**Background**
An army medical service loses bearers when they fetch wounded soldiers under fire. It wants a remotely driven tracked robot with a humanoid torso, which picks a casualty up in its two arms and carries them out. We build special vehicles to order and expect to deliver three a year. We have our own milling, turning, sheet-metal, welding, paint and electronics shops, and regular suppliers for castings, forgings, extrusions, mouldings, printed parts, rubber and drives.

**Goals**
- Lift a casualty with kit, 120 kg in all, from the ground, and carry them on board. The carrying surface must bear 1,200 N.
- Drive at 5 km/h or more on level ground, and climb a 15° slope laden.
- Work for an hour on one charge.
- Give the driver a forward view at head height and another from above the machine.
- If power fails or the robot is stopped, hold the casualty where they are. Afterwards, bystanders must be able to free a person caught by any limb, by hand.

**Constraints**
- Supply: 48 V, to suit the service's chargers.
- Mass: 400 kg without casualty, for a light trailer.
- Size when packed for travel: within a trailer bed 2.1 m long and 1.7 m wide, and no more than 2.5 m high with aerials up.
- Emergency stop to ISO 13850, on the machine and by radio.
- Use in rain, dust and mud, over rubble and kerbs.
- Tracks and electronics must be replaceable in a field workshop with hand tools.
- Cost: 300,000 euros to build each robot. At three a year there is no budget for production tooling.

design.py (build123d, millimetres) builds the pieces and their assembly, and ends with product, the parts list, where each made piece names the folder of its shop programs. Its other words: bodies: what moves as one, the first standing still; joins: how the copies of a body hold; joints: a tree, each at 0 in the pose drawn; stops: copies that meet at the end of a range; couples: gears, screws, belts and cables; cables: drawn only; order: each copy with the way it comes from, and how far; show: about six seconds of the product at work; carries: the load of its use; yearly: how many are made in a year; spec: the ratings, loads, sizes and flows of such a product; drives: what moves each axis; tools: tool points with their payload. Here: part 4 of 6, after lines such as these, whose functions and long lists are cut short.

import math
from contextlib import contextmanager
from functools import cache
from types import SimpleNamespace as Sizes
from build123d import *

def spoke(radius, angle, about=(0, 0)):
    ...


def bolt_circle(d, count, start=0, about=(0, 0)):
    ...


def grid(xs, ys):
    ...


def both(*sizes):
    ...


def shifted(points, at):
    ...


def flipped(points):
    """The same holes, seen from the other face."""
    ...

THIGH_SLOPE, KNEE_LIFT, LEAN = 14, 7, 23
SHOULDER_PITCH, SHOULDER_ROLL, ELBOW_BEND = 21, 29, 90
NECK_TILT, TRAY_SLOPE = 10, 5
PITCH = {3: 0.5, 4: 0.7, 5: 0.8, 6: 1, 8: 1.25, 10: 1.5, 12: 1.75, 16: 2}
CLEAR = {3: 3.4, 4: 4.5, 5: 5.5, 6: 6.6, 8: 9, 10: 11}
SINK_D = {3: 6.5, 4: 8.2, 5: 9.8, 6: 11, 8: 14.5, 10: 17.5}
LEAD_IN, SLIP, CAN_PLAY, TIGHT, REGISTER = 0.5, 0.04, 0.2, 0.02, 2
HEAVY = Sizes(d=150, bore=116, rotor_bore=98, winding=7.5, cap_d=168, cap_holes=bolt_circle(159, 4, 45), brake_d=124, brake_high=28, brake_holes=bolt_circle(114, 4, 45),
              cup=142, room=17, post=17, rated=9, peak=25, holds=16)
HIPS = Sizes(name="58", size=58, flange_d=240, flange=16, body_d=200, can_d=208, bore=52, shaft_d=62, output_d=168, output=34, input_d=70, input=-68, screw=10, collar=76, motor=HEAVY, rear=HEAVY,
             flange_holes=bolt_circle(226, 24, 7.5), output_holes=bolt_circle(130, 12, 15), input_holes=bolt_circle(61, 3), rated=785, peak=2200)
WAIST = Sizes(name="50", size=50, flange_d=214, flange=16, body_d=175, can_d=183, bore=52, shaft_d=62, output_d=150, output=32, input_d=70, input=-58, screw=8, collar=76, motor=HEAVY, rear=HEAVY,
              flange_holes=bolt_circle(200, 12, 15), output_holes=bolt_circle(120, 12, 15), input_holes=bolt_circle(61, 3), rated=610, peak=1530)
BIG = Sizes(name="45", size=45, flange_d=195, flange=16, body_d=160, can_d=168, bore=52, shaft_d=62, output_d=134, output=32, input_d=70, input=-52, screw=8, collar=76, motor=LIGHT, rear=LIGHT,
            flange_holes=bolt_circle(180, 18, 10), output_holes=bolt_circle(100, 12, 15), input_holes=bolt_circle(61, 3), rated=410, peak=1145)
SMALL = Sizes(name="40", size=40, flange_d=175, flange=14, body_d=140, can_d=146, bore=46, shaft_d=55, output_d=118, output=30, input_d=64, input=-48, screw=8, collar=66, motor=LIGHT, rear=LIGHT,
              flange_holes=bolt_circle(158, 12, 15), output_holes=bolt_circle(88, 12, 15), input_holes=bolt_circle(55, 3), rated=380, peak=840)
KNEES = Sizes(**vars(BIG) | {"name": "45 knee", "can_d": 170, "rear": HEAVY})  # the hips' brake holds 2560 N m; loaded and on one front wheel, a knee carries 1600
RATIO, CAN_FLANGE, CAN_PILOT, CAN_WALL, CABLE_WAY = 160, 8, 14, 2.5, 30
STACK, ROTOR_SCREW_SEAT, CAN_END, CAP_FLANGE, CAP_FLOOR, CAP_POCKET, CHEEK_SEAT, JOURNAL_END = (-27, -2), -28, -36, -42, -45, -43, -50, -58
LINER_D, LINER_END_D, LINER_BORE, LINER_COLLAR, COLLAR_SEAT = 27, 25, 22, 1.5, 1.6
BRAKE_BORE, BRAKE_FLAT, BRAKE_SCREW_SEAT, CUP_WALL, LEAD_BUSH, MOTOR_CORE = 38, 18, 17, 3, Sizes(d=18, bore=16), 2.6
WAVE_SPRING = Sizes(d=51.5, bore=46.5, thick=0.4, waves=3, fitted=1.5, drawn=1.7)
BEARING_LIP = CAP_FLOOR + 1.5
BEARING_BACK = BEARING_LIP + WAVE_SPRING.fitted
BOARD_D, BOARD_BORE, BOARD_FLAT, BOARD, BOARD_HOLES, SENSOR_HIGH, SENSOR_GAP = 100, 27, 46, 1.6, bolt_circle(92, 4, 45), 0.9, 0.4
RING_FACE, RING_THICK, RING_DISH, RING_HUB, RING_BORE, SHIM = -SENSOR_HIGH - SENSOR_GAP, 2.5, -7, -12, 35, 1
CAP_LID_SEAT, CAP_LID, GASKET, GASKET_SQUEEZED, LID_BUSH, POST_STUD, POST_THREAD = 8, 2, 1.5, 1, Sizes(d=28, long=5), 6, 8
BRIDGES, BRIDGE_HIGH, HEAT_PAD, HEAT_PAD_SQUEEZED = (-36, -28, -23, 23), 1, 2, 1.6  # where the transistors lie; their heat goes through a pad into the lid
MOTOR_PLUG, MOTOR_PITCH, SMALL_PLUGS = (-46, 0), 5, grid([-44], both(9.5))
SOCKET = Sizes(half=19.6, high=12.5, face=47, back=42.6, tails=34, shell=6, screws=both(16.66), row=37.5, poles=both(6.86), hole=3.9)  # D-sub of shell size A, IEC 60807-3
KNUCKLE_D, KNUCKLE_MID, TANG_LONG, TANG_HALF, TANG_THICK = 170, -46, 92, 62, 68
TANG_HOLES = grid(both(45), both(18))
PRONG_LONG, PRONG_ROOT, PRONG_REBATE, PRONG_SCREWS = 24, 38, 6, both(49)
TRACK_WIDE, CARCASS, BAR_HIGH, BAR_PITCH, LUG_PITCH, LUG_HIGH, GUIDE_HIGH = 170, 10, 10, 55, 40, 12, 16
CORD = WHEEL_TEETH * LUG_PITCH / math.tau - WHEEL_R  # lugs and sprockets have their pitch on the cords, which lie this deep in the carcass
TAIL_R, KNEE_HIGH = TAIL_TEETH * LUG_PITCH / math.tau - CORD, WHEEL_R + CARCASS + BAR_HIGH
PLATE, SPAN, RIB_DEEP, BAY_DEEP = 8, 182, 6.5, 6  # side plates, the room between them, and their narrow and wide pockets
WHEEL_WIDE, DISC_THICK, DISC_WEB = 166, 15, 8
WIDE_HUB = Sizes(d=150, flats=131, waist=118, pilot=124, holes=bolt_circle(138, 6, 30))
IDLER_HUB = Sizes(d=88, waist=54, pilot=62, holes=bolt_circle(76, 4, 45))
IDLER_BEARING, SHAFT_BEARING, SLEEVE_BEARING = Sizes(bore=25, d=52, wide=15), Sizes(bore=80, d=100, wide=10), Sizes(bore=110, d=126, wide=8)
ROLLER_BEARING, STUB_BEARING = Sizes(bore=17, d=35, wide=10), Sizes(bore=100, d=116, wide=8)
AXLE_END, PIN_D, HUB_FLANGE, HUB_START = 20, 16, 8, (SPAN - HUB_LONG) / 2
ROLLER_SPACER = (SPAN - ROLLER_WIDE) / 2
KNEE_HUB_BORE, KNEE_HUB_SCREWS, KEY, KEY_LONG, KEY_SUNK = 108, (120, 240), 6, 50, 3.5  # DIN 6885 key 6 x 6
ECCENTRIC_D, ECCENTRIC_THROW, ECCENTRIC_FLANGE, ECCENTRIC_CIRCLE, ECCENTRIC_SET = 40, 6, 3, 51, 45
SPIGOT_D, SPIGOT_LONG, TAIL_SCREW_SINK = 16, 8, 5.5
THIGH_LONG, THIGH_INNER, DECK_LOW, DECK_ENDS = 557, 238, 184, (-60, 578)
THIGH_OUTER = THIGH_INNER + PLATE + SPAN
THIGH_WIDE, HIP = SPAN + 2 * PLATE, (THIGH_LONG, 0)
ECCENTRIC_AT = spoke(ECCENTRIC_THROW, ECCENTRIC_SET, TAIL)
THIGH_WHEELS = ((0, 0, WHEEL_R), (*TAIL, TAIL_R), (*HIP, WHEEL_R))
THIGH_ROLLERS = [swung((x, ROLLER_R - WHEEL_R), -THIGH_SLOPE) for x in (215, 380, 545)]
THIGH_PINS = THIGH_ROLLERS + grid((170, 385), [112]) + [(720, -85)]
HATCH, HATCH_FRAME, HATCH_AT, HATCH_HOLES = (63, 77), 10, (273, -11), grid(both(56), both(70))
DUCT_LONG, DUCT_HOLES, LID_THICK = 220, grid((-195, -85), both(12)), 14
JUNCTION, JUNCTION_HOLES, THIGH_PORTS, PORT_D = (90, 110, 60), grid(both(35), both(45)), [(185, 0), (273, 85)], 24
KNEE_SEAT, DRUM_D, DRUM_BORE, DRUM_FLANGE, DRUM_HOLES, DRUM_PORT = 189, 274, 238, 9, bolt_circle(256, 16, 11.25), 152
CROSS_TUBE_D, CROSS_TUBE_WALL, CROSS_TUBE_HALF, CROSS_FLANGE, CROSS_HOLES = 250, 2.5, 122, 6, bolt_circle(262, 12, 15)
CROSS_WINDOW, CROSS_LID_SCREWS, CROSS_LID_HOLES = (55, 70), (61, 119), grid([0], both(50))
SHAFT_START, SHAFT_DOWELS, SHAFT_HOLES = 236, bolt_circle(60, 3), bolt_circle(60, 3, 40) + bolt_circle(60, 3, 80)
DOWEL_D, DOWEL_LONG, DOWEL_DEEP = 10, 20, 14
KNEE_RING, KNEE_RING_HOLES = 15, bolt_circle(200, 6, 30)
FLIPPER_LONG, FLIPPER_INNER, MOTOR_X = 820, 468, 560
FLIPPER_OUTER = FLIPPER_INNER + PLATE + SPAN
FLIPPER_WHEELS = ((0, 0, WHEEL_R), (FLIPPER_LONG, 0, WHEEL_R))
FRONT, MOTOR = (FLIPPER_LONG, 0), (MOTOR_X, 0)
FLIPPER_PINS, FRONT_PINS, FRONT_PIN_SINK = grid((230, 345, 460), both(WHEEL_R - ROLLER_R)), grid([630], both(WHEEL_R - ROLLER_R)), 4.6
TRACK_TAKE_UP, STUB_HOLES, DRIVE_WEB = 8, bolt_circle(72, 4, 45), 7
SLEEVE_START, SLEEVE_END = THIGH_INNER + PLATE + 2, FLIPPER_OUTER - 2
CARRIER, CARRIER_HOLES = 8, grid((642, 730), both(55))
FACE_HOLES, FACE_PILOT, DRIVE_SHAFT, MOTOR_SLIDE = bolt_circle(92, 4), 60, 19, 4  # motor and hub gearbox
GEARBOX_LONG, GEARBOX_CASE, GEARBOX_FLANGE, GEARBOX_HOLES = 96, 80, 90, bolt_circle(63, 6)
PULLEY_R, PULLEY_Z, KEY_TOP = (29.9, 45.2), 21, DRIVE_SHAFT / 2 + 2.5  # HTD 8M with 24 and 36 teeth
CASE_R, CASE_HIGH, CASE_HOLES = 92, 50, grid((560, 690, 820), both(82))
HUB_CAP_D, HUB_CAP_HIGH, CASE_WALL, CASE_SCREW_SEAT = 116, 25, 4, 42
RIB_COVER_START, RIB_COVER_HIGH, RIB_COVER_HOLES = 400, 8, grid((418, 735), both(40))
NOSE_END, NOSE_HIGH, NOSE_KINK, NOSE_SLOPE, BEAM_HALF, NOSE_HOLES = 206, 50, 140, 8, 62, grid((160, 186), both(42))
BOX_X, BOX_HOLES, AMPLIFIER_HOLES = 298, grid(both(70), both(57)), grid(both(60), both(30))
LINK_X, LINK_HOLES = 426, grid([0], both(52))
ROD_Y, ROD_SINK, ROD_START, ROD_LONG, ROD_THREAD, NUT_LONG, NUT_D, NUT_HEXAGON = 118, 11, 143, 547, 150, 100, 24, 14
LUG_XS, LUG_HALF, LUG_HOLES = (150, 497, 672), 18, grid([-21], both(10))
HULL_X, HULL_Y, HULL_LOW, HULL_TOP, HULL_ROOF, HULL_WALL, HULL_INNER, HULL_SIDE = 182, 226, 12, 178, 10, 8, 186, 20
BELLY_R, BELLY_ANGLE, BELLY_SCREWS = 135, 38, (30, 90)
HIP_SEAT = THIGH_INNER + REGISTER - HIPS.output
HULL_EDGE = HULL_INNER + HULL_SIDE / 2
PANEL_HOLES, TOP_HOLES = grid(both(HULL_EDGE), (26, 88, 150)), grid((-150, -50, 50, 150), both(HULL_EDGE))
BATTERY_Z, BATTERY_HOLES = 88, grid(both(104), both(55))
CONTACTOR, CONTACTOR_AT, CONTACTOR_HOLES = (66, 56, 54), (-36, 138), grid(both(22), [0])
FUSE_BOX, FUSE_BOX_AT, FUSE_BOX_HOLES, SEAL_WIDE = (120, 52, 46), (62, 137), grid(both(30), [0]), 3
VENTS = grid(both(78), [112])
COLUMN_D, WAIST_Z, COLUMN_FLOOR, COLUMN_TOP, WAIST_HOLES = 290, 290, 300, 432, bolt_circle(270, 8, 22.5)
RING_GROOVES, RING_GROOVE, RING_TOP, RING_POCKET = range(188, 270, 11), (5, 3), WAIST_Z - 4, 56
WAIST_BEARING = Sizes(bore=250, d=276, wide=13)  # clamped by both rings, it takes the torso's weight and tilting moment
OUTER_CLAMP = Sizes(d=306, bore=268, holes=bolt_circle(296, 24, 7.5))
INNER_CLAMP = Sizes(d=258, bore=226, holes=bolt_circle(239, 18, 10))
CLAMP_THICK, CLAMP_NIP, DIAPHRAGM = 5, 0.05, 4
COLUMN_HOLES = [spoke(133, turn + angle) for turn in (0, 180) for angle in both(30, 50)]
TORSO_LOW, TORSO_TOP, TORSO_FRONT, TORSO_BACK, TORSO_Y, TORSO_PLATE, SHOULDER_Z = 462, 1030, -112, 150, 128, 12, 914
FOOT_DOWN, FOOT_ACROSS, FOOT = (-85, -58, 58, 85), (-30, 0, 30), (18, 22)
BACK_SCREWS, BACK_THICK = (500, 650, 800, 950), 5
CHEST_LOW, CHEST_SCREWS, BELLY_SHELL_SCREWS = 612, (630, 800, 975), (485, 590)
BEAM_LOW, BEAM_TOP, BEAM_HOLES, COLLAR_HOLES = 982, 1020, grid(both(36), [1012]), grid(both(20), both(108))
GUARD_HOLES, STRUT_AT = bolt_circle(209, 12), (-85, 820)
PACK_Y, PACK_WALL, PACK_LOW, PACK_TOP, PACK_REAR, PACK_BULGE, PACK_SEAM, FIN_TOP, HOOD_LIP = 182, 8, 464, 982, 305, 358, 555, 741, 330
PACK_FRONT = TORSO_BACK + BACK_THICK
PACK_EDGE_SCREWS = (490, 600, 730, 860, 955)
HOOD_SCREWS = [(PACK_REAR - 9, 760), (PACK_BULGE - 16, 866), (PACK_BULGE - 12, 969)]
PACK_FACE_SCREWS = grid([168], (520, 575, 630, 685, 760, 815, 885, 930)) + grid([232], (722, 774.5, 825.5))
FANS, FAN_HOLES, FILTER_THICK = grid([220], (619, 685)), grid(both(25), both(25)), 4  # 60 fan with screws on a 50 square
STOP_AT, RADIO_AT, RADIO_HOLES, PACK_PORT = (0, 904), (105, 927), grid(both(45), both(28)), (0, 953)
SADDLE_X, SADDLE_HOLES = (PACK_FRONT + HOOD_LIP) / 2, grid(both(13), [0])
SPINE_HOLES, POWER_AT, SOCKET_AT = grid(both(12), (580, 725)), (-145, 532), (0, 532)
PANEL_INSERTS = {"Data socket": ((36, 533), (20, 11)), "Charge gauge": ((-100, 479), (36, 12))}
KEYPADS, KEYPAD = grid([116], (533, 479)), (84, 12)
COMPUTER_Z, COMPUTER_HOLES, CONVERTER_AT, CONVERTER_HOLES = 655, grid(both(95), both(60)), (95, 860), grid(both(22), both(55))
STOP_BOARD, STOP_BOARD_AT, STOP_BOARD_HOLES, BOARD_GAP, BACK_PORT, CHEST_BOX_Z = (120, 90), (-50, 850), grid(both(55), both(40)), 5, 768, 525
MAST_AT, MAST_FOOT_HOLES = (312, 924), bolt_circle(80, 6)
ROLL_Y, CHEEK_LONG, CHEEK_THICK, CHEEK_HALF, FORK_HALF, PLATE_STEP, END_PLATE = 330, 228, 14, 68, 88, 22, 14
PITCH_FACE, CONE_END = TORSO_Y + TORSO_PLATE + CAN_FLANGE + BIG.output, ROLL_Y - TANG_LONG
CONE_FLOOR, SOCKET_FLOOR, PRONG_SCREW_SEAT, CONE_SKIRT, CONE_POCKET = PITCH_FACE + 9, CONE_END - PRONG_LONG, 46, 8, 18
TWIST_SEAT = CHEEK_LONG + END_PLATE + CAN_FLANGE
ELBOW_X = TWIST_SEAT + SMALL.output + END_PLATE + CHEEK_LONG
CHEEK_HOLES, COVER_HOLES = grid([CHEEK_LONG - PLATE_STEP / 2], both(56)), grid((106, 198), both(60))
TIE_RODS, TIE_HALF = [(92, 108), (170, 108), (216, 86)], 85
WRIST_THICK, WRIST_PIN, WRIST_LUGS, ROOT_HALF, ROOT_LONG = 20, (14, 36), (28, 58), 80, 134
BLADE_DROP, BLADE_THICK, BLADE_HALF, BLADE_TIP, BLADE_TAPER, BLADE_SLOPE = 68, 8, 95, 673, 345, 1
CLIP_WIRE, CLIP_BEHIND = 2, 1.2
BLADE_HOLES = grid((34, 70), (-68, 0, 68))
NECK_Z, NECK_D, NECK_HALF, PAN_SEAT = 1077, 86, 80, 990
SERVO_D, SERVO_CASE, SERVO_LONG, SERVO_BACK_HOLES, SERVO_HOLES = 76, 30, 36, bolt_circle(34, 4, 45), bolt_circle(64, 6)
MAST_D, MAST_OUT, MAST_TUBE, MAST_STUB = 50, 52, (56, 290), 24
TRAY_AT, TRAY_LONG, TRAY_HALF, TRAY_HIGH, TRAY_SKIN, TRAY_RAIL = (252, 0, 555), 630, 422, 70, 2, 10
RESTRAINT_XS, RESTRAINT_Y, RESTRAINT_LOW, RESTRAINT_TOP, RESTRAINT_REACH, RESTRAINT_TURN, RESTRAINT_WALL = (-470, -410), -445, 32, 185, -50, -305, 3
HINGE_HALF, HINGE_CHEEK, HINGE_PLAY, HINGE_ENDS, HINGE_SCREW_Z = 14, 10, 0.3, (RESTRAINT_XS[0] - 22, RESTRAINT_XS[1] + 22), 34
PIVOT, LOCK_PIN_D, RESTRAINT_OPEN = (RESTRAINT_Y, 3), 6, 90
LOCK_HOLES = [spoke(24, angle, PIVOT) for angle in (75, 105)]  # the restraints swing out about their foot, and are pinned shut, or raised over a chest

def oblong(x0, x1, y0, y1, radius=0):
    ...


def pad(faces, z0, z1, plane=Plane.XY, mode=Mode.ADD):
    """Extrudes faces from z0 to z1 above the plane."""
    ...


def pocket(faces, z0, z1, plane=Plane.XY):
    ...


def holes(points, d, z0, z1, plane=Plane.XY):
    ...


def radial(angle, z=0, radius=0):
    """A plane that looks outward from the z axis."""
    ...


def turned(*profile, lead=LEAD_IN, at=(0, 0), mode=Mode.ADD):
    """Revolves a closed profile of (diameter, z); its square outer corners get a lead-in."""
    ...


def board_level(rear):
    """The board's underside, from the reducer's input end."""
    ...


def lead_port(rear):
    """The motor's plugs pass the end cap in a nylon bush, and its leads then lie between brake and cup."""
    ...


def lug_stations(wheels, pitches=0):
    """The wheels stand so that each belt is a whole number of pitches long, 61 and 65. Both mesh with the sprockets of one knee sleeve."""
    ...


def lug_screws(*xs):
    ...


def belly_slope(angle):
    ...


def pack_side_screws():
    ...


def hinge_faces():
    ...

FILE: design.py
def make_restraint_bracket():
    (front, rear), (y, z) = hinge_faces(), PIVOT
    with BuildPart() as bracket:
        pad(oblong(front, rear, y - HINGE_HALF, -TRAY_HALF), z - HINGE_HALF, HINGE_SCREW_Z + 16)
        pocket(oblong(front + HINGE_CHEEK, rear - HINGE_CHEEK, 2 * y, y + HINGE_HALF), z - HINGE_HALF, TRAY_HIGH)
        holes([PIVOT], DOWEL_D, front, rear, Plane.YZ)
        holes(LOCK_HOLES, LOCK_PIN_D + 0.2, front, rear, Plane.YZ)
        holes(grid(RESTRAINT_XS, [HINGE_SCREW_Z]), CLEAR[6], TRAY_HALF, -y, Plane.XZ)
        holes(grid(RESTRAINT_XS, [HINGE_SCREW_Z]), SINK_D[6], TRAY_HALF + 5, -y, Plane.XZ)
    return bracket.part


def make_ball_lock_pin(d, grip):
    with BuildPart() as pin:
        turned((0, -grip - 8), (d, -grip - 8), (d, 0), (d + 6, 0), (d + 6, 14), (d + 16, 14), (d + 16, 20), (d, 20), (d, 25), (0, 25))
    return pin.part


# ---------------------------------------------------------------- putting it together

UP, DOWN, ON, BACK = (0, 0, 1), (0, 0, -1), (1, 0, 0), (-1, 0, 0)
OVER = Rot(180, 0, 0)


def rise(z):
    return Pos(0, 0, z)


def beside(y):
    """An upright frame y to the left of the centre plane, with its z outward."""
    return Plane.XZ.offset(y).location


def behind(x):
    """An upright frame x to the rear, with its z rearward."""
    return Plane.YZ.offset(x).location


class Fitter:
    """Keeps each copy's place and body, and the order of assembly. Frames are given for the left side and mirrored for the right."""

    def __init__(self):
        self.side, self.body = "left", "base"
        self.places, self.bodies, self.screw_sizes, self.sockets = {}, {"base": []}, {}, {}
        self.steps, self.joins, self.joints, self.stops, self.couples, self.drives, self.cables, self.tools = [], [], [], [], [], {}, [], []

    def point(self, frame, at=(0, 0, 0)):
        x, y, z = (frame * Pos(*at)).position
        return Vector(x, y if self.side == "left" else -y, z)

    def way(self, frame, way):
        return self.point(frame, way) - self.point(frame)

    def copy(self, piece, frame, body=None):
        places = self.places.setdefault(piece, [])
        places.append(Plane(self.point(frame), x_dir=self.way(frame, ON), z_dir=self.way(frame, UP)).location)
        self.bodies.setdefault(body or self.body, []).append(f"{piece}-{len(places)}")
        return f"{piece}-{len(places)}"

    def step(self, names, frame, way, travel):
        self.steps.append({"put": names, "from": self.way(frame, way), "travel": travel} if self.steps else {"put": names})
        return names

    def put(self, piece, frame, way=UP, travel=120, body=None):
        return self.step([self.copy(piece, frame, body)], frame, way, travel)[0]

    def unit(self, parts, frame, way=UP, travel=150):
        """The parts (piece, body) of one bought unit go in together."""
        return self.step([self.copy(piece, frame, body) for piece, body in parts], frame, way, travel)

    def bearing(self, name, frame, inner, outer, way=UP, travel=40):
        return self.unit([(f"{name} bearing inner", inner), (f"{name} bearing outer", outer)], frame, way, travel)

    def several(self, piece, frame, points, way=UP, travel=60):
        return self.step([self.copy(piece, frame * Pos(*point)) for point in points], frame, way, travel)

    def screws(self, d, length, frame, points=((0, 0),), kind="Cap", sunk=0):
        """Screws in metal go in with medium threadlocker."""
        name = f"{kind} screw {'' if kind == 'Tapping' else 'M'}{d}x{length}"
        self.screw_sizes[name] = (kind, d, length)
        return self.several(name, frame, points, travel=length + sunk + (12 if kind == "Set" else 2))

    def belt(self, piece, frame, middle):
        """A belt is the same either side of its middle plane, so the right one is only shifted across."""
        name = self.copy(piece, frame * rise(middle))
        self.places[piece][-1] = Location(self.places[piece][-1].position, frame.orientation)
        self.steps.append({"put": [name], "in_place": "wound"})  # the endless belt is worked over its wheels slack, and then tensioned
        return name

    def join(self, first, second, how):
        self.joins.append([first, second, how])

    @contextmanager
    def group(self, name, frame, way=UP, travel=250):
        """What is put inside is built aside, and then brought in as one."""
        outer, self.steps = self.steps, []
        yield
        first, built, self.steps = not outer, {"group": name, "steps": self.steps}, outer
        self.steps += [built, {"put": [f"@{name}"]} if first else {"put": [f"@{name}"], "from": self.way(frame, way), "travel": travel}]

    def hinge(self, name, on, moves, frame, limits=None, axis=UP):
        axis = self.way(frame, axis) * (1 if self.side == "left" else -1)
        self.joints.append({"name": name, "type": "hinge", "on": on, "moves": moves, "at": self.point(frame), "axis": axis, **({"range": limits} if limits else {})})

    def drive(self, joint, by, rated, peak, speed):
        """Hip and tray have a motor on each side, and these share the load."""
        drive = self.drives.setdefault(joint, {"joint": joint, "by": by, "rated": 0, "peak": 0, "speed": speed, "brake": True})
        drive |= {"rated": drive["rated"] + rated, "peak": drive["peak"] + peak}

    def cable(self, d, *runs):
        """Each run is (body, frame, (point, direction), ...)."""
        through = [[body, self.point(frame, at), self.way(frame, way).normalized()] for body, frame, *points in runs for at, way in points]
        self.cables.append({"d": d, "finish": "black rubber", "through": through})

    def loom(self, strands, *runs):
        """Loose strands (diameter, across, aside) that keep together. Each run is (body, frame, across, (point, direction), ...)."""
        for d, a, b in strands:
            laid = []
            for body, frame, across, *points in runs:
                for at, way in points:
                    aside = Vector(way).cross(Vector(across)).normalized()
                    across = aside.cross(Vector(way)).normalized()
                    laid.append((body, frame, (tuple(Vector(at) + across * a + aside * b), way)))
            self.cable(d, *laid)

    def copies(self, name, piece):
        return [place * piece for place in self.places[name]]


fit = Fitter()
AL, AL_HARD, AL_SHEET, ACETAL, NYLON = "aluminium 6061-T6", "aluminium 7075-T6", "aluminium 5052-H32", "acetal (POM)", "PA12"
OLIVE, TAN, BRASS, BLACK, BRIGHT = "#5f5d56 anodised aluminium", "#878276 anodised aluminium", "#a2966a anodised aluminium", "#1c1c1d anodised aluminium", "anodised aluminium"
SLATE, GREY, PALE, DRAB = "#595c62 anodised aluminium", "#62666d paint", "#8b9298 paint", "#5f5d56 paint"
SCREW_STANDARD = {"Cap": "ISO4762 M{}x{}", "Button": "ISO7380 M{}x{}", "Set": "ISO4026 M{}x{}", "Tapping": "TAPPING {}x{}"}


def made(folder, material, finish, **more):
    return {"folder": folder, "material": material, "finish": finish, **more}


def bought(name, material, finish, grams, *threads, **more):
    return {"bought": name, "material": material, "finish": finish, "grams": grams, **more, **({"threads": sum(threads, [])} if threads else {})}


def threads(points, d, z0, z1, male=False, pitch=None):
    return [{"male": male, "d": d, "pitch": pitch or PITCH[d], "from": [*point, z0], "to": [*point, z1]} for point in points]


def module_leads(m, body, rear, back):
    """The three phases and the thermistor's lead run from the winding through the bush and past the brake to their plugs under the board; the brake's lead joins them."""
    way, room, winding = -m.rear.brake_d / 2 - 4.5, m.rear.room, STACK[0] - m.motor.winding
    phases = [(MOTOR_CORE, way, k * (MOTOR_CORE + 0.2), (MOTOR_PLUG[0], -k * MOTOR_PITCH)) for k in (-1, 0, 1)]
    for d, x, y, plug in (*phases, (2, way + 1.3, 5.2, SMALL_PLUGS[0])):
        start = ((x, y, winding), DOWN) if m.rear is m.motor else ((3 - m.motor.d / 2, y, winding + 3), BACK)
        inward = [(((x + plug[0]) / 2, (plug[1] - y) / 2, -10.5), ON)] if m.rear is HEAVY else []
        fit.cable(d, (body, rear, start, ((x, y, CAP_FLOOR + 3), DOWN)), (body, back, ((x, -y, -room - 4), UP), *inward, ((*plug, 0), UP)))
    x, y = SMALL_PLUGS[1]
    fit.cable(2, (body, back, ((x + 4, y, -room), (-1, 0, 2)), ((x, y, 0), UP)))


def joint_module(name, m, frame, fixed, output, speed, joint=None, housing=None, turned_to=None, socket=0):
    """Builds one module on the bench; its output stands as the frame turned_to does, and its socket looks the way given, in quarter turns."""
    def sized(piece):
        return f"{piece} {m.rear.d}"

    rotor, motor = f"{name} rotor", frame * rise(m.input)
    rear = motor * Rot(0, 0, 90 * socket)
    floor, back = rear * rise(CAP_FLOOR) * OVER, rear * rise(board_level(m.rear)) * OVER
    fit.body = rotor
    _, flange, wave = fit.step([fit.copy(f"Reducer {m.size} housing", frame, fixed), fit.copy(f"Reducer {m.size} output", turned_to or frame, output), fit.copy(f"Wave generator {m.size}", frame)], frame, UP, 0)
    shaft = fit.put(f"Rotor shaft {(HIPS if m is WAIST else m).name}", motor, DOWN)
    fit.screws(4, 35, motor * rise(ROTOR_SCREW_SEAT) * OVER, m.input_holes)
    magnets = fit.put(f"Motor rotor {m.motor.d}", motor, DOWN)
    fit.body = fixed
    with fit.group(f"{name} stator", frame, DOWN, 180):
        can = fit.put(housing or f"Motor can {m.name}", frame)
        stator = fit.put(f"Stator {m.motor.d}", motor, DOWN)
    with fit.group(f"{name} cap", frame, DOWN, 60):
        cap = fit.put(sized("End cap"), rear)
        fit.join(fit.put("Lead bush", rear * Pos(*lead_port(m.rear), CAP_FLOOR), UP, 30), cap, "glue")
        fit.put("Wave spring", rear * rise(BEARING_LIP - (WAVE_SPRING.drawn - WAVE_SPRING.fitted) / 2), UP, 30)
        inner, _ = fit.bearing("Rotor", rear * rise(BEARING_BACK), rotor, fixed)
    fit.screws(4, 14, rear * rise(CAP_FLANGE) * OVER, m.rear.cap_holes)
    _, brake = fit.step([fit.copy(sized("Brake body"), floor), fit.copy(sized("Brake disc"), motor * rise(CAP_FLOOR) * OVER, rotor)], floor, UP, 60)
    fit.screws(4, 25, floor * rise(BRAKE_SCREW_SEAT), m.rear.brake_holes)
    fit.several(f"Board post {m.rear.post}", back, BOARD_HOLES)
    liner = fit.put(f"Cable liner {m.name}", motor, UP, 220, output)
    fit.join(fit.put("Rotor ring shim", back * rise(RING_HUB - SHIM), UP, 30, rotor), shaft, "glue")  # once chosen, shims and ring are bonded on together
    fast = fit.put("Rotor encoder ring", back, UP, 30, rotor)
    fit.join(fit.put("Output ring shim", back * rise(RING_FACE - RING_THICK - SHIM), UP, 30, output), liner, "glue")
    slow = fit.put("Output encoder ring", back * rise(RING_FACE - RING_THICK), UP, 30, output)
    with fit.group(f"{name} driver", back, UP, 40):
        board = fit.put("Driver board", back)
        inlet = fit.put("Joint socket", back, DOWN, 20)
        fit.joins += [[inlet, board, "solder"], [fit.put(sized("Socket bezel"), back, ON, 20), inlet, "glue"]]
    with fit.group(f"{name} lid", back, UP, 30):
        lid = fit.put(sized("Cap lid"), back)
        fit.join(fit.put("Lid bush", back * rise(CAP_LID_SEAT + CAP_LID - LID_BUSH.long), DOWN, 20), lid, "press")
        fit.join(fit.put(sized("Lid gasket"), back * rise(CAP_LID_SEAT - GASKET), DOWN, 20), lid, "glue")
        fit.join(fit.put("Heat pad", back * rise(BOARD + BRIDGE_HIGH), DOWN, 20), lid, "glue")
    fit.screws(3, 16, back * rise(CAP_LID_SEAT + CAP_LID), BOARD_HOLES, "Button")
    # The brake's hub is bonded on the shaft's flats, and its disc floats on that hub
    fit.joins += [[magnets, shaft, "glue"], [stator, can, "glue"], [inner, shaft, "press"], [brake, shaft, "glue"], [liner, flange, "glue"], [fast, shaft, "glue"], [slow, liner, "glue"]]
    module_leads(m, fixed, rear, back)
    well = [((m.rear.cup / 2 + CUP_WALL, 0, -SOCKET.high / 2), BACK)] if m.rear is HEAVY else []  # the wide cap's socket lies deep in its bezel
    fit.sockets[name] = (fixed, back, *well, ((SOCKET.face + SOCKET.shell, 0, -SOCKET.high / 2), BACK))
    fit.hinge(rotor, fixed, rotor, frame)
    fit.couples.append({"follows": rotor, "drive": joint or name, "ratio": -RATIO, "between": [wave, flange], "unit": True})
    fit.drive(joint or name, [stator, magnets], m.rated, m.peak, speed)
    return can, cap


def canned_module(name, m, frame, fixed, output, speed, **more):
    """A module in its own can, dropped into a bore and screwed down through both flanges."""
    with fit.group(f"{name} module", frame):
        joint_module(name, m, frame, fixed, output, speed, **more)
    fit.screws(6, 35, frame * rise(m.flange), m.flange_holes)


def knuckle_module(name, housing, frame, fixed, output, turned_to):
    knuckle, cap = joint_module(name, SMALL, frame, fixed, output, 30, housing=housing, turned_to=turned_to, socket=1)
    fit.screws(6, 25, frame * rise(SMALL.flange), SMALL.flange_holes)
    return knuckle, cap


def reducer(m):
    return f"strain wave reducer, sealed hollow unit {m.size} with crossed roller bearing, high torque, {RATIO} to 1, bore {m.bore}"


def output_threads(m):
    return threads(m.output_holes, m.screw, m.output, m.output - 1.5 * m.screw)


def input_threads(m):
    return threads(m.input_holes, 4, m.input, m.input + 7.6)


def board_post(rear):
    return bought(f"aluminium hexagon post M3 x {rear.post}, male and female", "aluminium", "aluminium", round(0.055 * rear.post, 1),
                  threads([(0, 0)], 3, 0, -POST_THREAD), threads([(0, 0)], 3, -rear.post, -rear.post - POST_STUD, True))


def torque_motor(motor):
    return f"frameless torque motor {motor.d} x 25, bore {motor.rotor_bore}, 48 V, {motor.rated} N m at 15 A, {motor.peak} N m peak, thermistor"


def holding_brake(rear):
    return f"slim spring-applied holding brake {rear.holds} N m, {rear.brake_d} x {rear.brake_high}, bore {BRAKE_BORE}, pulled in at 48 V, held at 24 V 12 W" + ", tapped for an encoder" * (rear is HEAVY)


KNEE = beside(0) * Pos(0, KNEE_HIGH)
THIGH, FLIPPER = KNEE * Rot(0, 0, THIGH_SLOPE), KNEE * Rot(0, 0, 180 - KNEE_LIFT)


def meshed(wheels, k):
    """Wheel k, turned so that its gaps take the belt's lugs."""
    x, y, radius = wheels[k]
    ways = [way for point, way in lug_stations(wheels) if math.dist(point, (x, y)) < radius + 1e-6]
    return Pos(x, y) * Rot(0, 0, ways[len(ways) // 2] % math.degrees(LUG_PITCH / (radius + CORD)))


def wheel(hub_piece, sprocket, hub, frame):
    """A hub with its two sprockets; the frame lies on the inner side plate."""
    middle, rim = fit.put(hub_piece, frame * rise(HUB_START)), []
    for face in (frame * rise(HUB_START + DISC_WEB) * OVER, frame * rise(SPAN - HUB_START - DISC_WEB)):
        rim.append(fit.put(sprocket, face, travel=40))
        fit.screws(6, 16, face * rise(DISC_WEB), hub.holes)
    return middle, rim


def idler(name, sprocket, spindle, frame):
    with fit.group(name, frame):
        fit.body = name
        hub, rim = wheel("Idler hub", sprocket, IDLER_HUB, frame)
        fit.body, ends = "base", (frame * rise(SPAN), frame * OVER)
        races = [fit.bearing("Idler", end * rise(-HUB_START - IDLER_BEARING.wide), "base", name) for end in ends]
        axle = fit.put(spindle, frame, UP, 220)
        for end, (inner, outer) in zip(ends, races):
            fit.put("Axle collar", end * rise(-HUB_START), travel=40)
            fit.joins += [[outer, hub, "press"], [inner, axle, "press"]]
    fit.hinge(name, "base", name, frame)
    return rim


def pins_and_rollers(name, frame, pins, rollers, plate=PLATE):
    """Spacer pins on a side plate; the lower ones are the axles of rollers, whose bearings are shut in between two sleeves."""
    fixed = fit.body
    fit.several("Spacer pin", frame, [pin for pin in pins if pin not in rollers])
    fit.several("Roller axle", frame, rollers)
    fit.screws(8, 20, frame * rise(-plate) * OVER, flipped(pins), "Button")
    fit.several("Roller spacer", frame, rollers, travel=190)
    for n, point in enumerate(rollers, 1):
        spins, at = f"{name} roller {n}", frame * Pos(*point)
        with fit.group(spins, frame, UP, 220):
            roller = fit.put("Roller", at, body=spins)
            for end in (at * rise(SPAN), at * OVER):
                _, outer = fit.bearing("Roller", end * rise(-ROLLER_SPACER - ROLLER_BEARING.wide), fixed, spins)
                fit.join(outer, roller, "press")
        fit.hinge(spins, fixed, spins, at)
    fit.several("Roller spacer", frame * rise(SPAN - ROLLER_SPACER), rollers, travel=80)


def eccentric(face):
    frame = THIGH * Pos(*ECCENTRIC_AT) * Rot(0, 0, ECCENTRIC_SET) * face
    fit.put("Tail eccentric", frame, travel=25)
    fit.screws(4, 10, frame * rise(ECCENTRIC_FLANGE), bolt_circle(ECCENTRIC_CIRCLE, 4), "Button")
    fit.screws(10, 35, frame * Pos(-ECCENTRIC_THROW, 0, ECCENTRIC_FLANGE - TAIL_SCREW_SINK), kind="Button", sunk=TAIL_SCREW_SINK)


def knee_drive(side):
    """The inner side plate, with the knee's drum, module and shaft."""
    inner, flipper = THIGH * rise(THIGH_INNER + PLATE), f"{side} flipper"
    face = KNEE_SEAT + BIG.output
    with fit.group(f"{side} knee drive", THIGH):
        fit.body = "base"
        drum = fit.put("Knee drum", THIGH)
        fit.join(fit.put("Drum grommet", THIGH * radial(0, DRUM_PORT, DRUM_BORE / 2).location, travel=10), drum, "snap")
        canned_module(f"{side} knee", KNEES, THIGH * rise(KNEE_SEAT), "base", flipper, 15, turned_to=FLIPPER * rise(KNEE_SEAT))
        fit.body = flipper
        with fit.group(f"{side} knee shaft", THIGH):
            shaft = fit.put("Knee shaft", FLIPPER)
            for end in (FLIPPER * rise(SHAFT_START) * OVER, FLIPPER * rise(FLIPPER_OUTER + REGISTER)):
                fit.joins += [[dowel, shaft, "press"] for dowel in fit.several("Dowel", end * rise(-DOWEL_DEEP), SHAFT_DOWELS, travel=30)]
            fit.put("Knee flange", FLIPPER, DOWN)
            fit.screws(8, 20, FLIPPER * rise(face + COLLAR_SEAT + 8.5) * OVER, SHAFT_HOLES)
        fit.screws(8, 25, FLIPPER * rise(SHAFT_START), BIG.output_holes)
        fit.body = "base"
        plate = fit.put(f"{side.title()} thigh inner plate", THIGH * rise(THIGH_INNER), UP, 450)
        fit.joins += [[grommet, plate, "snap"] for grommet in fit.several("Grommet", inner * rise(-PLATE), THIGH_PORTS, travel=14)]
        fit.screws(6, 16, inner, DRUM_HOLES, "Button")
        fit.put("Junction box", inner * Pos(*HATCH_AT))
        fit.screws(4, 16, THIGH * Pos(*HATCH_AT, THIGH_INNER) * OVER, JUNCTION_HOLES, "Button")
        pins_and_rollers(f"{side} rear", inner, THIGH_PINS, THIGH_ROLLERS)
    fit.screws(10, 20, inner * Pos(*HIP), HIPS.output_holes)
    fit.hinge(f"{side} knee", "base", flipper, KNEE, [-90 - KNEE_LIFT, 90 - KNEE_LIFT], DOWN)
    return shaft


def knee_wheel(name, frame, sleeve, way):
    """A key carries its torque, and two screws keep it from sliding."""
    fit.join(fit.put("Knee key", frame * radial(0, SPAN / 2, KNEE_HUB_BORE / 2 - KEY_SUNK).location, travel=10), sleeve, "glue")
    with fit.group(name, frame, way, 220):
        _, rim = wheel("Knee hub", "Drive sprocket", WIDE_HUB, frame)
    for angle in KNEE_HUB_SCREWS:
        fit.screws(8, 10, frame * radial(angle, SPAN / 2, WIDE_HUB.waist / 2).location, kind="Button")
    return rim


def knee_ring(frame, sleeve, spins):
    """A bearing for the knee sleeve, on a side plate."""
    inner, outer = fit.bearing("Sleeve", frame, spins, fit.body, travel=260)
    housing = fit.put("Knee ring", frame, UP, 260)
    fit.screws(6, 16, frame * rise(KNEE_RING - 6.5), KNEE_RING_HOLES)
    fit.joins += [[inner, sleeve, "press"], [outer, housing, "press"]]


def track_modules(side, shaft):
    inner, outer = THIGH * rise(THIGH_INNER + PLATE), THIGH * rise(THIGH_OUTER + PLATE)
    spins, flipper, clock = f"{side} knee sleeve", f"{side} flipper", THIGH * meshed(THIGH_WHEELS, 0)
    fit.body = spins
    near = fit.bearing("Shaft", KNEE * rise(SLEEVE_START), flipper, spins, travel=430)
    with fit.group(spins, KNEE, UP, 430):
        sleeve = fit.put("Knee sleeve", clock)
        driver = knee_wheel(f"{side} inner knee wheel", clock * rise(THIGH_INNER + PLATE), sleeve, DOWN)
    far = fit.bearing("Shaft", KNEE * rise(SLEEVE_END - SHAFT_BEARING.wide), flipper, spins)
    fit.put("Shaft shim", KNEE * rise(SLEEVE_END), body=flipper)
    for inner_race, outer_race in (near, far):
        fit.joins += [[inner_race, shaft, "press"], [outer_race, sleeve, "press"]]
    fit.hinge(spins, "base", spins, outer)

    # Rear module
    idlers = {f"{side} {name}": idler(f"{side} {name}", sprocket, axle, inner * meshed(THIGH_WHEELS, k))
              for name, sprocket, axle, k in (("tail wheel", "Tail sprocket", "Tail axle", 1), ("hip wheel", "Hip sprocket", "Axle", 2))}
    belt = fit.belt("Rear track", inner, SPAN / 2)
    fit.couples += [{"follows": name, "drive": spins, "between": list(pair), "belt": belt} for name, rim in idlers.items() for pair in zip(rim, driver)]
    fit.put(f"{side.title()} thigh outer plate", THIGH * rise(THIGH_OUTER), UP, 260)
    fit.screws(8, 20, outer, THIGH_PINS, "Button")
    eccentric(rise(THIGH_INNER) * OVER)
    eccentric(rise(THIGH_OUTER + PLATE))
    knee_ring(outer, sleeve, spins)
    fit.put("Bearing spacer", outer * rise(SLEEVE_BEARING.wide), UP, 260, spins)
    fit.put(f"{side.title()} hatch", outer * Pos(*HATCH_AT))
    fit.screws(4, 16, outer * Pos(*HATCH_AT, LID_THICK - 4.5), HATCH_HOLES)
    fit.put("Cable duct", outer * Pos(*HIP))
    fit.screws(4, 20, outer * Pos(*HIP, LID_THICK - 2.5), DUCT_HOLES, "Button")

    # Front module
    fit.body, inner, outer = flipper, FLIPPER * rise(FLIPPER_INNER + PLATE), FLIPPER * rise(FLIPPER_OUTER + PLATE)
    with fit.group(f"{side} flipper inner side", FLIPPER):
        fit.put("Flipper inner plate", inner * OVER)
        knee_ring(FLIPPER * rise(FLIPPER_INNER) * OVER, sleeve, spins)
        pins_and_rollers(f"{side} front", inner, FLIPPER_PINS, [pin for pin in FLIPPER_PINS if pin[1] > 0])
    fit.body = spins
    fit.put("Hub spacer", KNEE * rise(FLIPPER_INNER), UP, 220)
    driven = knee_wheel(f"{side} outer knee wheel", clock * rise(FLIPPER_INNER + PLATE), sleeve, UP)
    with fit.group(f"{side} flipper outer side", FLIPPER):
        driver = traction_unit(side, inner, outer)
    belt = fit.belt("Front track", inner, SPAN / 2)
    fit.couples += [{"follows": spins, "drive": f"{side} track", "between": list(pair), "belt": belt} for pair in zip(driven, driver)]
    fit.screws(8, 20, outer, FLIPPER_PINS, "Button")
    fit.screws(8, 20, outer, SHAFT_HOLES)
    inboard = FLIPPER * rise(FLIPPER_INNER) * OVER
    fit.screws(8, 20, inboard, FRONT_PINS + shifted(STUB_HOLES, FRONT), "Button")
    fit.put("Rib cover", inboard, travel=30)
    fit.screws(4, 12, inboard * rise(4), RIB_COVER_HOLES, "Button", sunk=4)
    fit.put("Beam nose", outer)
    fit.screws(6, 45, outer * rise(NOSE_HIGH - 12), NOSE_HOLES)


def pulley(piece, frame, body):
    """Keyed, with a set screw on the key."""
    fit.body = body
    name = fit.put(piece, frame * rise(PULLEY_Z))
    fit.screws(5, 10, frame * radial(0, PULLEY_Z + 13, KEY_TOP + 10).location, kind="Set")
    return name


def pulley_thread(radius):
    return [{"male": False, "d": 5, "pitch": PITCH[5], "from": [radius, 0, 13], "to": [KEY_TOP + 0.3, 0, 13]}]


def traction_unit(side, inner, outer):
    """The front module's outer plate, with tensioners, carrier, motor, belt stage, hub gearbox and front wheel."""
    flipper, track, motor, pinion = (f"{side} {name}" for name in ("flipper", "track", "traction rotor", "gearbox input"))
    fit.body, under, top = flipper, outer * rise(-PLATE), outer * rise(CARRIER)
    plate = fit.put("Flipper outer plate", under)
    fit.join(fit.put("Grommet", under * Pos(LINK_X, 0), travel=14), plate, "snap")
    for sign in (-1, 1):
        line = under * Pos(0, sign * ROD_Y, -ROD_SINK) * Rot(0, 90, 0)
        block = line * rise(LUG_XS[0]) * Rot(0, 0, sign * 90)
        fit.put("Rod seat", block, (0, -sign, 0))
        fit.put("Rod guide", under * Pos(LUG_XS[1], sign * ROD_Y) * Rot(0, 0, sign * 90) * OVER)
        if sign > 0:
            fit.put("Rod skid", line * Rot(0, 0, 90), ON)
        fit.put("Tension rod", line * rise(ROD_START), UP, 650)
        fit.screws(5, 20, block * radial(180, 0, PIN_D / 2 + 20).location, kind="Set")
        fit.put("Tension nut", line * rise(LUG_XS[2] - LUG_HALF - NUT_LONG), UP, 250)
        with fit.group(f"{side} {'lower' if sign > 0 else 'upper'} carrier lug", line, UP, 160):
            fit.put("Carrier lug", outer * Pos(LUG_XS[2], sign * ROD_Y) * Rot(0, 0, sign * 90) * OVER)
            if sign > 0:
                fit.put("Nut skid", line * Rot(0, 0, 90), ON)
    fit.screws(5, 20, outer, lug_screws(*LUG_XS[:2]))
    pins_and_rollers(f"{side} leading", under * OVER, FRONT_PINS, [pin for pin in FRONT_PINS if pin[1] < 0], PLATE - FRONT_PIN_SINK)
    fit.put("Carrier", outer)
    fit.screws(5, 20, top, lug_screws(LUG_XS[2]))
    fit.screws(8, 16, top, CARRIER_HOLES)
    stator, rotor = fit.unit([("Traction motor", flipper), ("Traction motor shaft", motor)], outer * Pos(*MOTOR), DOWN, 200)
    clock = meshed(FLIPPER_WHEELS, 1)
    _, sun, flange = fit.step([fit.copy("Hub gearbox", outer * Pos(*FRONT)), fit.copy("Hub gearbox input", outer * Pos(*FRONT), pinion), fit.copy("Hub gearbox flange", outer * clock, track)], outer, DOWN, 200)
    for centre in (MOTOR, FRONT):
        fit.screws(8, 25, top * Pos(*centre), FACE_HOLES)
    fit.body = track
    with fit.group(f"{side} front wheel", outer, DOWN):
        hub, rim = wheel("Drive hub", "Drive sprocket", WIDE_HUB, inner * clock)
    fit.screws(8, 20, outer * clock * rise(-GEARBOX_LONG - DRIVE_WEB) * OVER, GEARBOX_HOLES)
    race, outer_race = fit.bearing("Stub", inner * Pos(*FRONT, HUB_START), flipper, track, DOWN)
    fit.joins += [[outer_race, hub, "press"], [race, fit.put("Wheel stub", inner * Pos(*FRONT), DOWN, 40, flipper), "press"]]
    small, large = pulley("Motor pulley", outer * Pos(*MOTOR), motor), pulley("Gearbox pulley", outer * Pos(*FRONT), pinion)
    fit.body = flipper
    belt = fit.belt("Toothed belt", outer, PULLEY_Z + 13)
    with fit.group(f"{side} belt case", top, UP, 80):
        case = fit.put("Belt case", top * rise(GASKET_SQUEEZED))
        fit.join(fit.put("Case gasket", top * rise(GASKET_SQUEEZED - GASKET), DOWN, 20), case, "glue")
    fit.screws(5, 50, top * rise(GASKET_SQUEEZED + CASE_SCREW_SEAT), CASE_HOLES)
    for piece, x, size, length, seat_z, points in (("Traction amplifier", BOX_X, 4, 12, 5, AMPLIFIER_HOLES), ("Amplifier box", BOX_X, 4, 55, 48, BOX_HOLES), ("Beam link", LINK_X, 6, 35, 28, LINK_HOLES)):
        fit.put(piece, outer * Pos(x, 0))
        fit.screws(size, length, outer * Pos(x, 0, seat_z), points)
    for name, centre in ((track, FRONT), (pinion, FRONT), (motor, MOTOR)):
        fit.hinge(name, flipper, name, outer * Pos(*centre))
    fit.couples += [{"follows": pinion, "drive": track, "ratio": 20, "between": [sun, flange], "unit": True}, {"follows": motor, "drive": pinion, "between": [small, large], "belt": belt}]
    fit.drive(track, [stator, rotor], 175, 400, 600)
    return rim


TRACTION_MOTOR = "brushless servo motor 110 mm, 48 V 2 kW, 6.4 N m, 3000 rpm, with brake and encoder"
HUB_GEARBOX = "planetary gearbox 110 with flange output on taper roller bearings, 20 to 1, 330 N m rated, 590 N m peak"


HIP_X, HIP_Z = spoke(THIGH_LONG, THIGH_SLOPE, (0, KNEE_HIGH))
TORSO = Pos(HIP_X, 0, HIP_Z) * Rot(0, -LEAN, 0)
ENDS = (TORSO, TORSO * Rot(0, 0, 180))


def sides():
    """Runs what follows for the left and for the right side."""
    for side in ("left", "right"):
        fit.side = side
        yield side
    fit.side = "left"

def hull():
    fit.body, top = "hull", TORSO * rise(HULL_TOP - HULL_ROOF)
    fit.put("Hull top", top)
    fit.put("Waist ring", TORSO)
    fit.screws(8, 25, top * OVER, WAIST_HOLES)
    canned_module("waist", WAIST, TORSO * rise(WAIST_Z - WAIST.output), "hull", "torso", 20, socket=-1)
    for end in ENDS:
        wall = end * beside(HULL_INNER)
        fit.put("Hull side", wall)
        for piece, at, points in (("Contactor", CONTACTOR_AT, CONTACTOR_HOLES), ("Fuse box", FUSE_BOX_AT, FUSE_BOX_HOLES)):
            fit.put(piece, wall * Pos(*at) * OVER, (0, 1, 0), 300)
            fit.screws(5, 12, wall * Pos(*at, 4), points)
    fit.screws(6, 20, TORSO * rise(HULL_TOP), TOP_HOLES, "Button")
    for side in sides():
        canned_module(f"{side} hip", HIPS, TORSO * beside(HIP_SEAT), "hull", "base", 12, joint="hip", turned_to=THIGH * Pos(*HIP, HIP_SEAT), socket=1)
    for end, name in zip(ENDS, ("rear", "front")):
        wall, face = end * behind(HULL_X), end * behind(HULL_X + HULL_WALL)
        with fit.group(f"{name} battery", wall):
            fit.put("Hull panel", wall)
            fit.put("Battery", wall * Pos(0, BATTERY_Z) * OVER)
            fit.screws(5, 20, face * Pos(0, BATTERY_Z), BATTERY_HOLES)
            fit.several("Vent plug", face, VENTS)
        fit.screws(6, 20, face, PANEL_HOLES, "Button")
        with fit.group(f"{name} belly pan", end * beside(0), (*spoke(1, -60), 0), 120):
            pan = fit.put("Belly pan", end * beside(0))
            rim, keel = end * Pos(HULL_X, 0, HULL_LOW - GASKET_SQUEEZED), end * Pos(GASKET_SQUEEZED / 2, 0, -BELLY_R - 3.5) * Rot(0, -90, 0)
            for edge in (rim, keel) if name == "rear" else [rim]:
                fit.join(fit.put("Belly seal", edge, travel=20), pan, "glue")
        fit.screws(4, 12, end * beside(0) * belly_slope(-BELLY_ANGLE).location * rise(4), grid(BELLY_SCREWS, both(HULL_EDGE)), "Button")
    fit.hinge("hip", "base", "hull", TORSO * beside(0), [-10 - LEAN, 90 - LEAN])
    fit.hinge("waist", "hull", "torso", TORSO * rise(WAIST_Z), [-90, 90])


def running_gear():
    shafts = {}
    for side in sides():
        shafts[side] = knee_drive(side)
        if side == "left":
            with fit.group("cross tube", THIGH, DOWN, 300):
                fit.put("Cross tube", THIGH)
                fit.put("Cross tube lid", THIGH, (0, 1, 0))
                for angle in CROSS_LID_SCREWS:
                    fit.screws(3, 6, THIGH * radial(angle, 0, CROSS_TUBE_D / 2 + 3).location, CROSS_LID_HOLES, "Button")
    for side in sides():
        fit.body = "base"
        for hole in CROSS_HOLES:
            fit.screws(6, 16, THIGH * rise(CROSS_TUBE_HALF - CROSS_FLANGE) * OVER, [hole])
        track_modules(side, shafts[side])


def torso():
    fit.body = "torso"
    race = TORSO * rise(RING_TOP - WAIST_BEARING.wide)
    with fit.group("column", TORSO):
        column = fit.put("Column", TORSO)
        fit.put("Outer clamp ring", TORSO * rise(RING_TOP), DOWN, 40, "hull")
        inner, _ = fit.bearing("Waist", race, "torso", "hull", DOWN)
        fit.put("Inner clamp ring", race * OVER, travel=30)
        fit.screws(5, 16, race * OVER * rise(CLAMP_THICK), INNER_CLAMP.holes)
    fit.join(inner, column, "press")
    fit.body = "hull"
    fit.screws(5, 16, TORSO * rise(RING_TOP + CLAMP_THICK), OUTER_CLAMP.holes)
    fit.body = "torso"
    fit.screws(8, 14, TORSO * rise(WAIST_Z + DIAPHRAGM), WAIST.output_holes)
    fit.put("Torso base", TORSO * rise(COLUMN_TOP))
    fit.screws(8, 25, TORSO * rise(COLUMN_TOP + 10), COLUMN_HOLES)
    for side in sides():
        foot = TORSO * Pos(0, -TORSO_Y - TORSO_PLATE - FOOT[0] / 2, TORSO_LOW)
        with fit.group(f"{side} torso side", TORSO):
            fit.put(f"{side.title()} torso side", TORSO * beside(TORSO_Y))
            fit.put("Foot bar", foot, (0, -1, 0))
            fit.screws(10, 30, TORSO * beside(TORSO_Y) * Pos(0, TORSO_LOW + FOOT[1] / 2) * OVER, grid(FOOT_ACROSS, [0]))
        fit.screws(8, 35, foot * rise(FOOT[1]), grid(FOOT_DOWN, [0]))
    fit.put("Torso strut", TORSO * beside(-TORSO_Y) * Pos(*STRUT_AT), BACK)
    with fit.group("shoulder beam", TORSO):
        fit.put("Shoulder beam", TORSO)
        servo = fit.unit([("Neck servo", "torso"), ("Neck servo output", "neck")], TORSO * rise(PAN_SEAT))
        fit.screws(4, 12, TORSO * rise(BEAM_LOW + 4.5) * OVER, SERVO_BACK_HOLES)
    fit.drive("neck pan", servo, 8, 24, 60)
    for side in sides():
        wall = TORSO * beside(TORSO_Y + TORSO_PLATE)
        fit.screws(5, 16, wall * rise(-5.5), BEAM_HOLES)
        fit.screws(8, 25, wall, [STRUT_AT], "Button")
        canned_module(f"{side} shoulder pitch", BIG, wall * Pos(0, SHOULDER_Z, CAN_FLANGE), "torso", f"{side} shoulder", 30, turned_to=SHOULDER * rise(TORSO_Y + TORSO_PLATE + CAN_FLANGE), socket=-1)
        fit.put("Shoulder guard", wall * Pos(0, SHOULDER_Z))
        fit.screws(4, 35, wall * Pos(0, SHOULDER_Z, 24), GUARD_HOLES)
    for piece, heights in (("Belly shell", BELLY_SHELL_SCREWS), ("Chest shell", CHEST_SCREWS)):
        fit.put(piece, TORSO, BACK)
        fit.screws(4, 12, ENDS[1] * behind(4 - TORSO_FRONT), grid(both(TORSO_Y + TORSO_PLATE / 2), heights))
    fit.put("Collar shell", TORSO)
    fit.screws(4, 12, TORSO * rise(BEAM_TOP + 3), COLLAR_HOLES)


def backpack():
    fit.body, back, floor, skin = "torso", TORSO * behind(TORSO_BACK), TORSO * behind(PACK_FRONT), TORSO * behind(PACK_BULGE)
    with fit.group("electronics", back):
        plate = fit.put("Back plate", back)
        fit.join(fit.put("Back grommet", back * Pos(0, BACK_PORT), travel=12), plate, "snap")
        for piece, at, points in (("Computer", (0, COMPUTER_Z), COMPUTER_HOLES), ("Converter", CONVERTER_AT, CONVERTER_HOLES)):
            fit.put(piece, floor * Pos(*at))
            fit.screws(4, 12, back * Pos(*at) * OVER, points, "Button")
        fit.put("Junction box", back * Pos(0, CHEST_BOX_Z) * Rot(0, 0, 90) * OVER)
        fit.screws(4, 12, floor * Pos(0, CHEST_BOX_Z) * Rot(0, 0, 90), JUNCTION_HOLES, "Button")
        fit.several("Board spacer", floor * Pos(*STOP_BOARD_AT), STOP_BOARD_HOLES)
        fit.put("Stop board", floor * Pos(*STOP_BOARD_AT, BOARD_GAP))
        fit.screws(3, 12, floor * Pos(*STOP_BOARD_AT, BOARD_GAP + BOARD), STOP_BOARD_HOLES)
    fit.screws(6, 16, floor, grid(both(TORSO_Y + TORSO_PLATE / 2), BACK_SCREWS))
    wall, face = TORSO * beside(PACK_Y), TORSO * beside(PACK_Y + PACK_WALL)
    for side in sides():
        with fit.group(f"{side} pack side", wall):
            fit.put(f"{side.title()} pack side", wall)
            for fan in FANS:
                fit.put("Fan filter", wall * Pos(*fan) * OVER)
                fit.put("Fan", wall * Pos(*fan, -FILTER_THICK) * OVER)
                fit.screws(4, 20, face * Pos(*fan), FAN_HOLES)
        fit.screws(4, 12, ENDS[1] * behind(-TORSO_BACK), grid([PACK_Y + PACK_WALL / 2], PACK_EDGE_SCREWS), "Button")
    rear = TORSO * behind(PACK_REAR - PACK_WALL)
    fit.put("Pack floor", TORSO * rise(PACK_LOW + PACK_WALL) * Rot(0, 0, 90) * OVER, (0, 1, 0), 200)
    fit.put("Pack top", TORSO * rise(PACK_TOP - PACK_WALL) * Rot(0, 0, -90))
    saddle = TORSO * Pos(SADDLE_X, 0, PACK_TOP) * Rot(0, 0, -90)
    fit.put("Cable saddle", saddle)
    fit.screws(3, 6, saddle * rise(1.5), SADDLE_HOLES, "Button")
    panel = fit.put("Socket panel", rear)
    fit.put("Fin panel", rear)
    for side in sides():
        fit.screws(4, 16, face, pack_side_screws())
        fit.screws(3, 6, face, PACK_FACE_SCREWS, "Button")  # they blank the threads for add-on gear
    fit.put("Power button", rear * Pos(*POWER_AT, 16))
    fit.put("Service socket", rear * Pos(*SOCKET_AT, 16))
    for piece, (at, _) in PANEL_INSERTS.items():
        fit.join(fit.put(piece, rear * Pos(*at, 16), travel=30), panel, "glue")
    fit.joins += [[keypad, panel, "glue"] for keypad in fit.several("Release keypad", rear * rise(16), KEYPADS, travel=30)]
    with fit.group("pack hood", skin):
        hood = fit.put("Pack hood", TORSO)
        fit.join(fit.put("Hood grommet", skin * Pos(*PACK_PORT, -5), travel=12), hood, "snap")
        fit.put("Stop button", skin * Pos(*STOP_AT))
        fit.put("Stop button nut", skin * Pos(*STOP_AT, -5) * OVER, travel=60)
        fit.put("Radio stop receiver", skin * Pos(*RADIO_AT))
        fit.screws(4, 12, skin * Pos(*RADIO_AT, -5) * OVER, RADIO_HOLES, "Button")
    for side in sides():
        fit.screws(3.5, 19, face, HOOD_SCREWS, "Tapping")
    fit.put("Pack spine", rear * rise(PACK_WALL))
    fit.screws(4, 40, rear * rise(PACK_WALL + 31), SPINE_HOLES)


STOP_THREAD = {"d": 22, "pitch": 1.5, "from": [0, 0, 0]}


ARM = TORSO * rise(SHOULDER_Z) * Rot(0, SHOULDER_PITCH, 0)
SHOULDER = ARM * beside(0) * Rot(0, 0, 90)
ROLL = ARM * Plane((KNUCKLE_MID, -ROLL_Y, 0), x_dir=(0, 1, 0), z_dir=BACK).location
UPPER_ARM = ROLL * Rot(0, 0, 90 + SHOULDER_ROLL)
TWIST = UPPER_ARM * Pos(TWIST_SEAT, 0, KNUCKLE_MID) * Rot(0, 90, 0)
FOREARM = UPPER_ARM * Plane((ELBOW_X, -KNUCKLE_MID, KNUCKLE_MID), x_dir=BACK, z_dir=(0, 1, 0)).location
ELBOW = FOREARM * Rot(0, 0, 180 - ELBOW_BEND)
WRIST = ELBOW * Pos(TANG_LONG, 0, KNUCKLE_MID) * Rot(0, 90, 0) * Rot(0, 0, 90)
END_PLACE = Pos(CHEEK_LONG, 0, KNUCKLE_MID) * Rot(0, 90, 0)


def halves(limb):
    return limb * rise(KNUCKLE_MID), limb * rise(KNUCKLE_MID) * OVER


def bearing_cheek(name, limb, cap, knuckle_body):
    with fit.group(f"{name} bearing cheek", limb, DOWN, 80):
        cheek = fit.put("Bearing cheek", limb)
        inner, outer = fit.bearing("Cheek", limb * rise(SMALL.input + JOURNAL_END), knuckle_body, fit.body)
    fit.screws(8, 20, halves(limb)[1] * rise(FORK_HALF - 8.5), CHEEK_HOLES)
    fit.joins += [[inner, cap, "press"], [outer, cheek, "press"]]


def clipped_pin(name, frame, grip):
    pin = fit.put(name, frame, UP, grip + 20)
    fit.join(fit.put(f"{name} clip", frame * rise(-grip - CLIP_BEHIND), BACK, 20), pin, "snap")


def arm(side):
    shoulder, upper, fore, hand = (f"{side} {name}" for name in ("shoulder", "upper arm", "forearm", "hand"))
    fit.body = shoulder
    fit.put("Shoulder cone", SHOULDER)
    fit.screws(8, 20, SHOULDER * rise(CONE_FLOOR), BIG.output_holes)
    with fit.group(f"{side} arm", SHOULDER, UP, 300):
        knuckle, cap = knuckle_module(f"{side} shoulder roll", "Shoulder knuckle", ROLL, shoulder, upper, UPPER_ARM)
        fit.join(fit.put("Arm splitter", ROLL * rise(KNUCKLE_MID + 2), ON, 40), knuckle, "glue")
        fit.body = upper
        fit.put("Output cheek", UPPER_ARM)
        fit.screws(8, 16, halves(UPPER_ARM)[0] * rise(FORK_HALF - 6.5), SMALL.output_holes)
        fit.put("Twist plate", UPPER_ARM * END_PLACE)
        fit.screws(8, 20, halves(UPPER_ARM)[0] * rise(FORK_HALF - 8.5), CHEEK_HOLES)
        bearing_cheek(upper, UPPER_ARM, cap, shoulder)
        canned_module(f"{side} arm twist", SMALL, TWIST, upper, fore, 40, socket=1)
        fit.body = fore
        fit.put("Forearm plate", FOREARM * END_PLACE, DOWN)
        fit.screws(8, 22, TWIST * rise(SMALL.output + END_PLATE - 2), SMALL.output_holes)
        fit.put("Output cheek", FOREARM)
        fit.screws(8, 20, halves(FOREARM)[0] * rise(FORK_HALF - 8.5), CHEEK_HOLES)
        with fit.group(f"{side} elbow module", FOREARM, DOWN):
            _, cap = knuckle_module(f"{side} elbow", "Elbow knuckle", ELBOW, hand, fore, FOREARM)
        fit.body = fore
        fit.screws(8, 16, halves(FOREARM)[0] * rise(FORK_HALF - 6.5), SMALL.output_holes)
        bearing_cheek(fore, FOREARM, cap, hand)
        for half in halves(FOREARM):
            fit.put("Forearm cover", half)
            fit.screws(4, 12, half * rise(FORK_HALF + 3), COVER_HOLES, "Button")
        fit.body = upper
        for half, letter, rods in zip(halves(UPPER_ARM), "AB" if side == "left" else "BA", (TIE_RODS, flipped(TIE_RODS))):
            fit.put(f"Upper arm cover {letter}", half)
            fit.screws(4, 12, half * rise(FORK_HALF + 3), COVER_HOLES)
            if rods is TIE_RODS:
                fit.several("Tie rod", half, rods, DOWN, 220)
            fit.screws(4, 12, half * rise(TIE_HALF + 3), rods)
    fit.body = shoulder
    for angle in (90, 270):
        fit.screws(10, 35, SHOULDER * radial(angle, CONE_END - PRONG_LONG / 2, PRONG_SCREW_SEAT).location, grid(PRONG_SCREWS, [0]))
    fit.body, under = hand, WRIST * Plane((BLADE_DROP + BLADE_THICK, 0, 0), x_dir=UP, z_dir=BACK).location
    fit.put("Wrist plate", WRIST)
    fit.screws(10, 30, WRIST * rise(WRIST_THICK - 10.5), TANG_HOLES)
    with fit.group(f"{side} blade", WRIST):
        fit.put("Blade root", WRIST)
        blade = fit.put("Blade", under, DOWN)
        fit.screws(8, 20, under * OVER, BLADE_HOLES, "Button")
    clipped_pin("Wrist pin", WRIST * Pos(WRIST_PIN[0], ROOT_HALF, WRIST_PIN[1]) * Rot(-90, 0, 0), 2 * ROOT_HALF)
    fit.tools.append({"on": blade, "at": fit.point(under, ((ROOT_LONG + BLADE_TIP) / 2, 0, BLADE_THICK)), "payload_kg": 60})
    fit.hinge(f"{side} shoulder pitch", "torso", shoulder, SHOULDER * rise(PITCH_FACE), [-45 - SHOULDER_PITCH, 135 - SHOULDER_PITCH], DOWN)
    fit.hinge(f"{side} shoulder roll", shoulder, upper, ROLL, [-10 - SHOULDER_ROLL, 90 - SHOULDER_ROLL])
    fit.hinge(f"{side} arm twist", upper, fore, TWIST, [-90, 90])
    fit.hinge(f"{side} elbow", fore, hand, ELBOW, [-30 - ELBOW_BEND, 90 - ELBOW_BEND], DOWN)


NECK = TORSO * rise(NECK_Z)
HEAD = NECK * Rot(0, NECK_TILT, 0)
MAST_FOOT = TORSO * beside(PACK_Y + PACK_WALL) * Pos(*MAST_AT) * Rot(0, 0, -LEAN)
MAST = MAST_FOOT * rise(MAST_OUT) * Rot(-90, 0, 0)
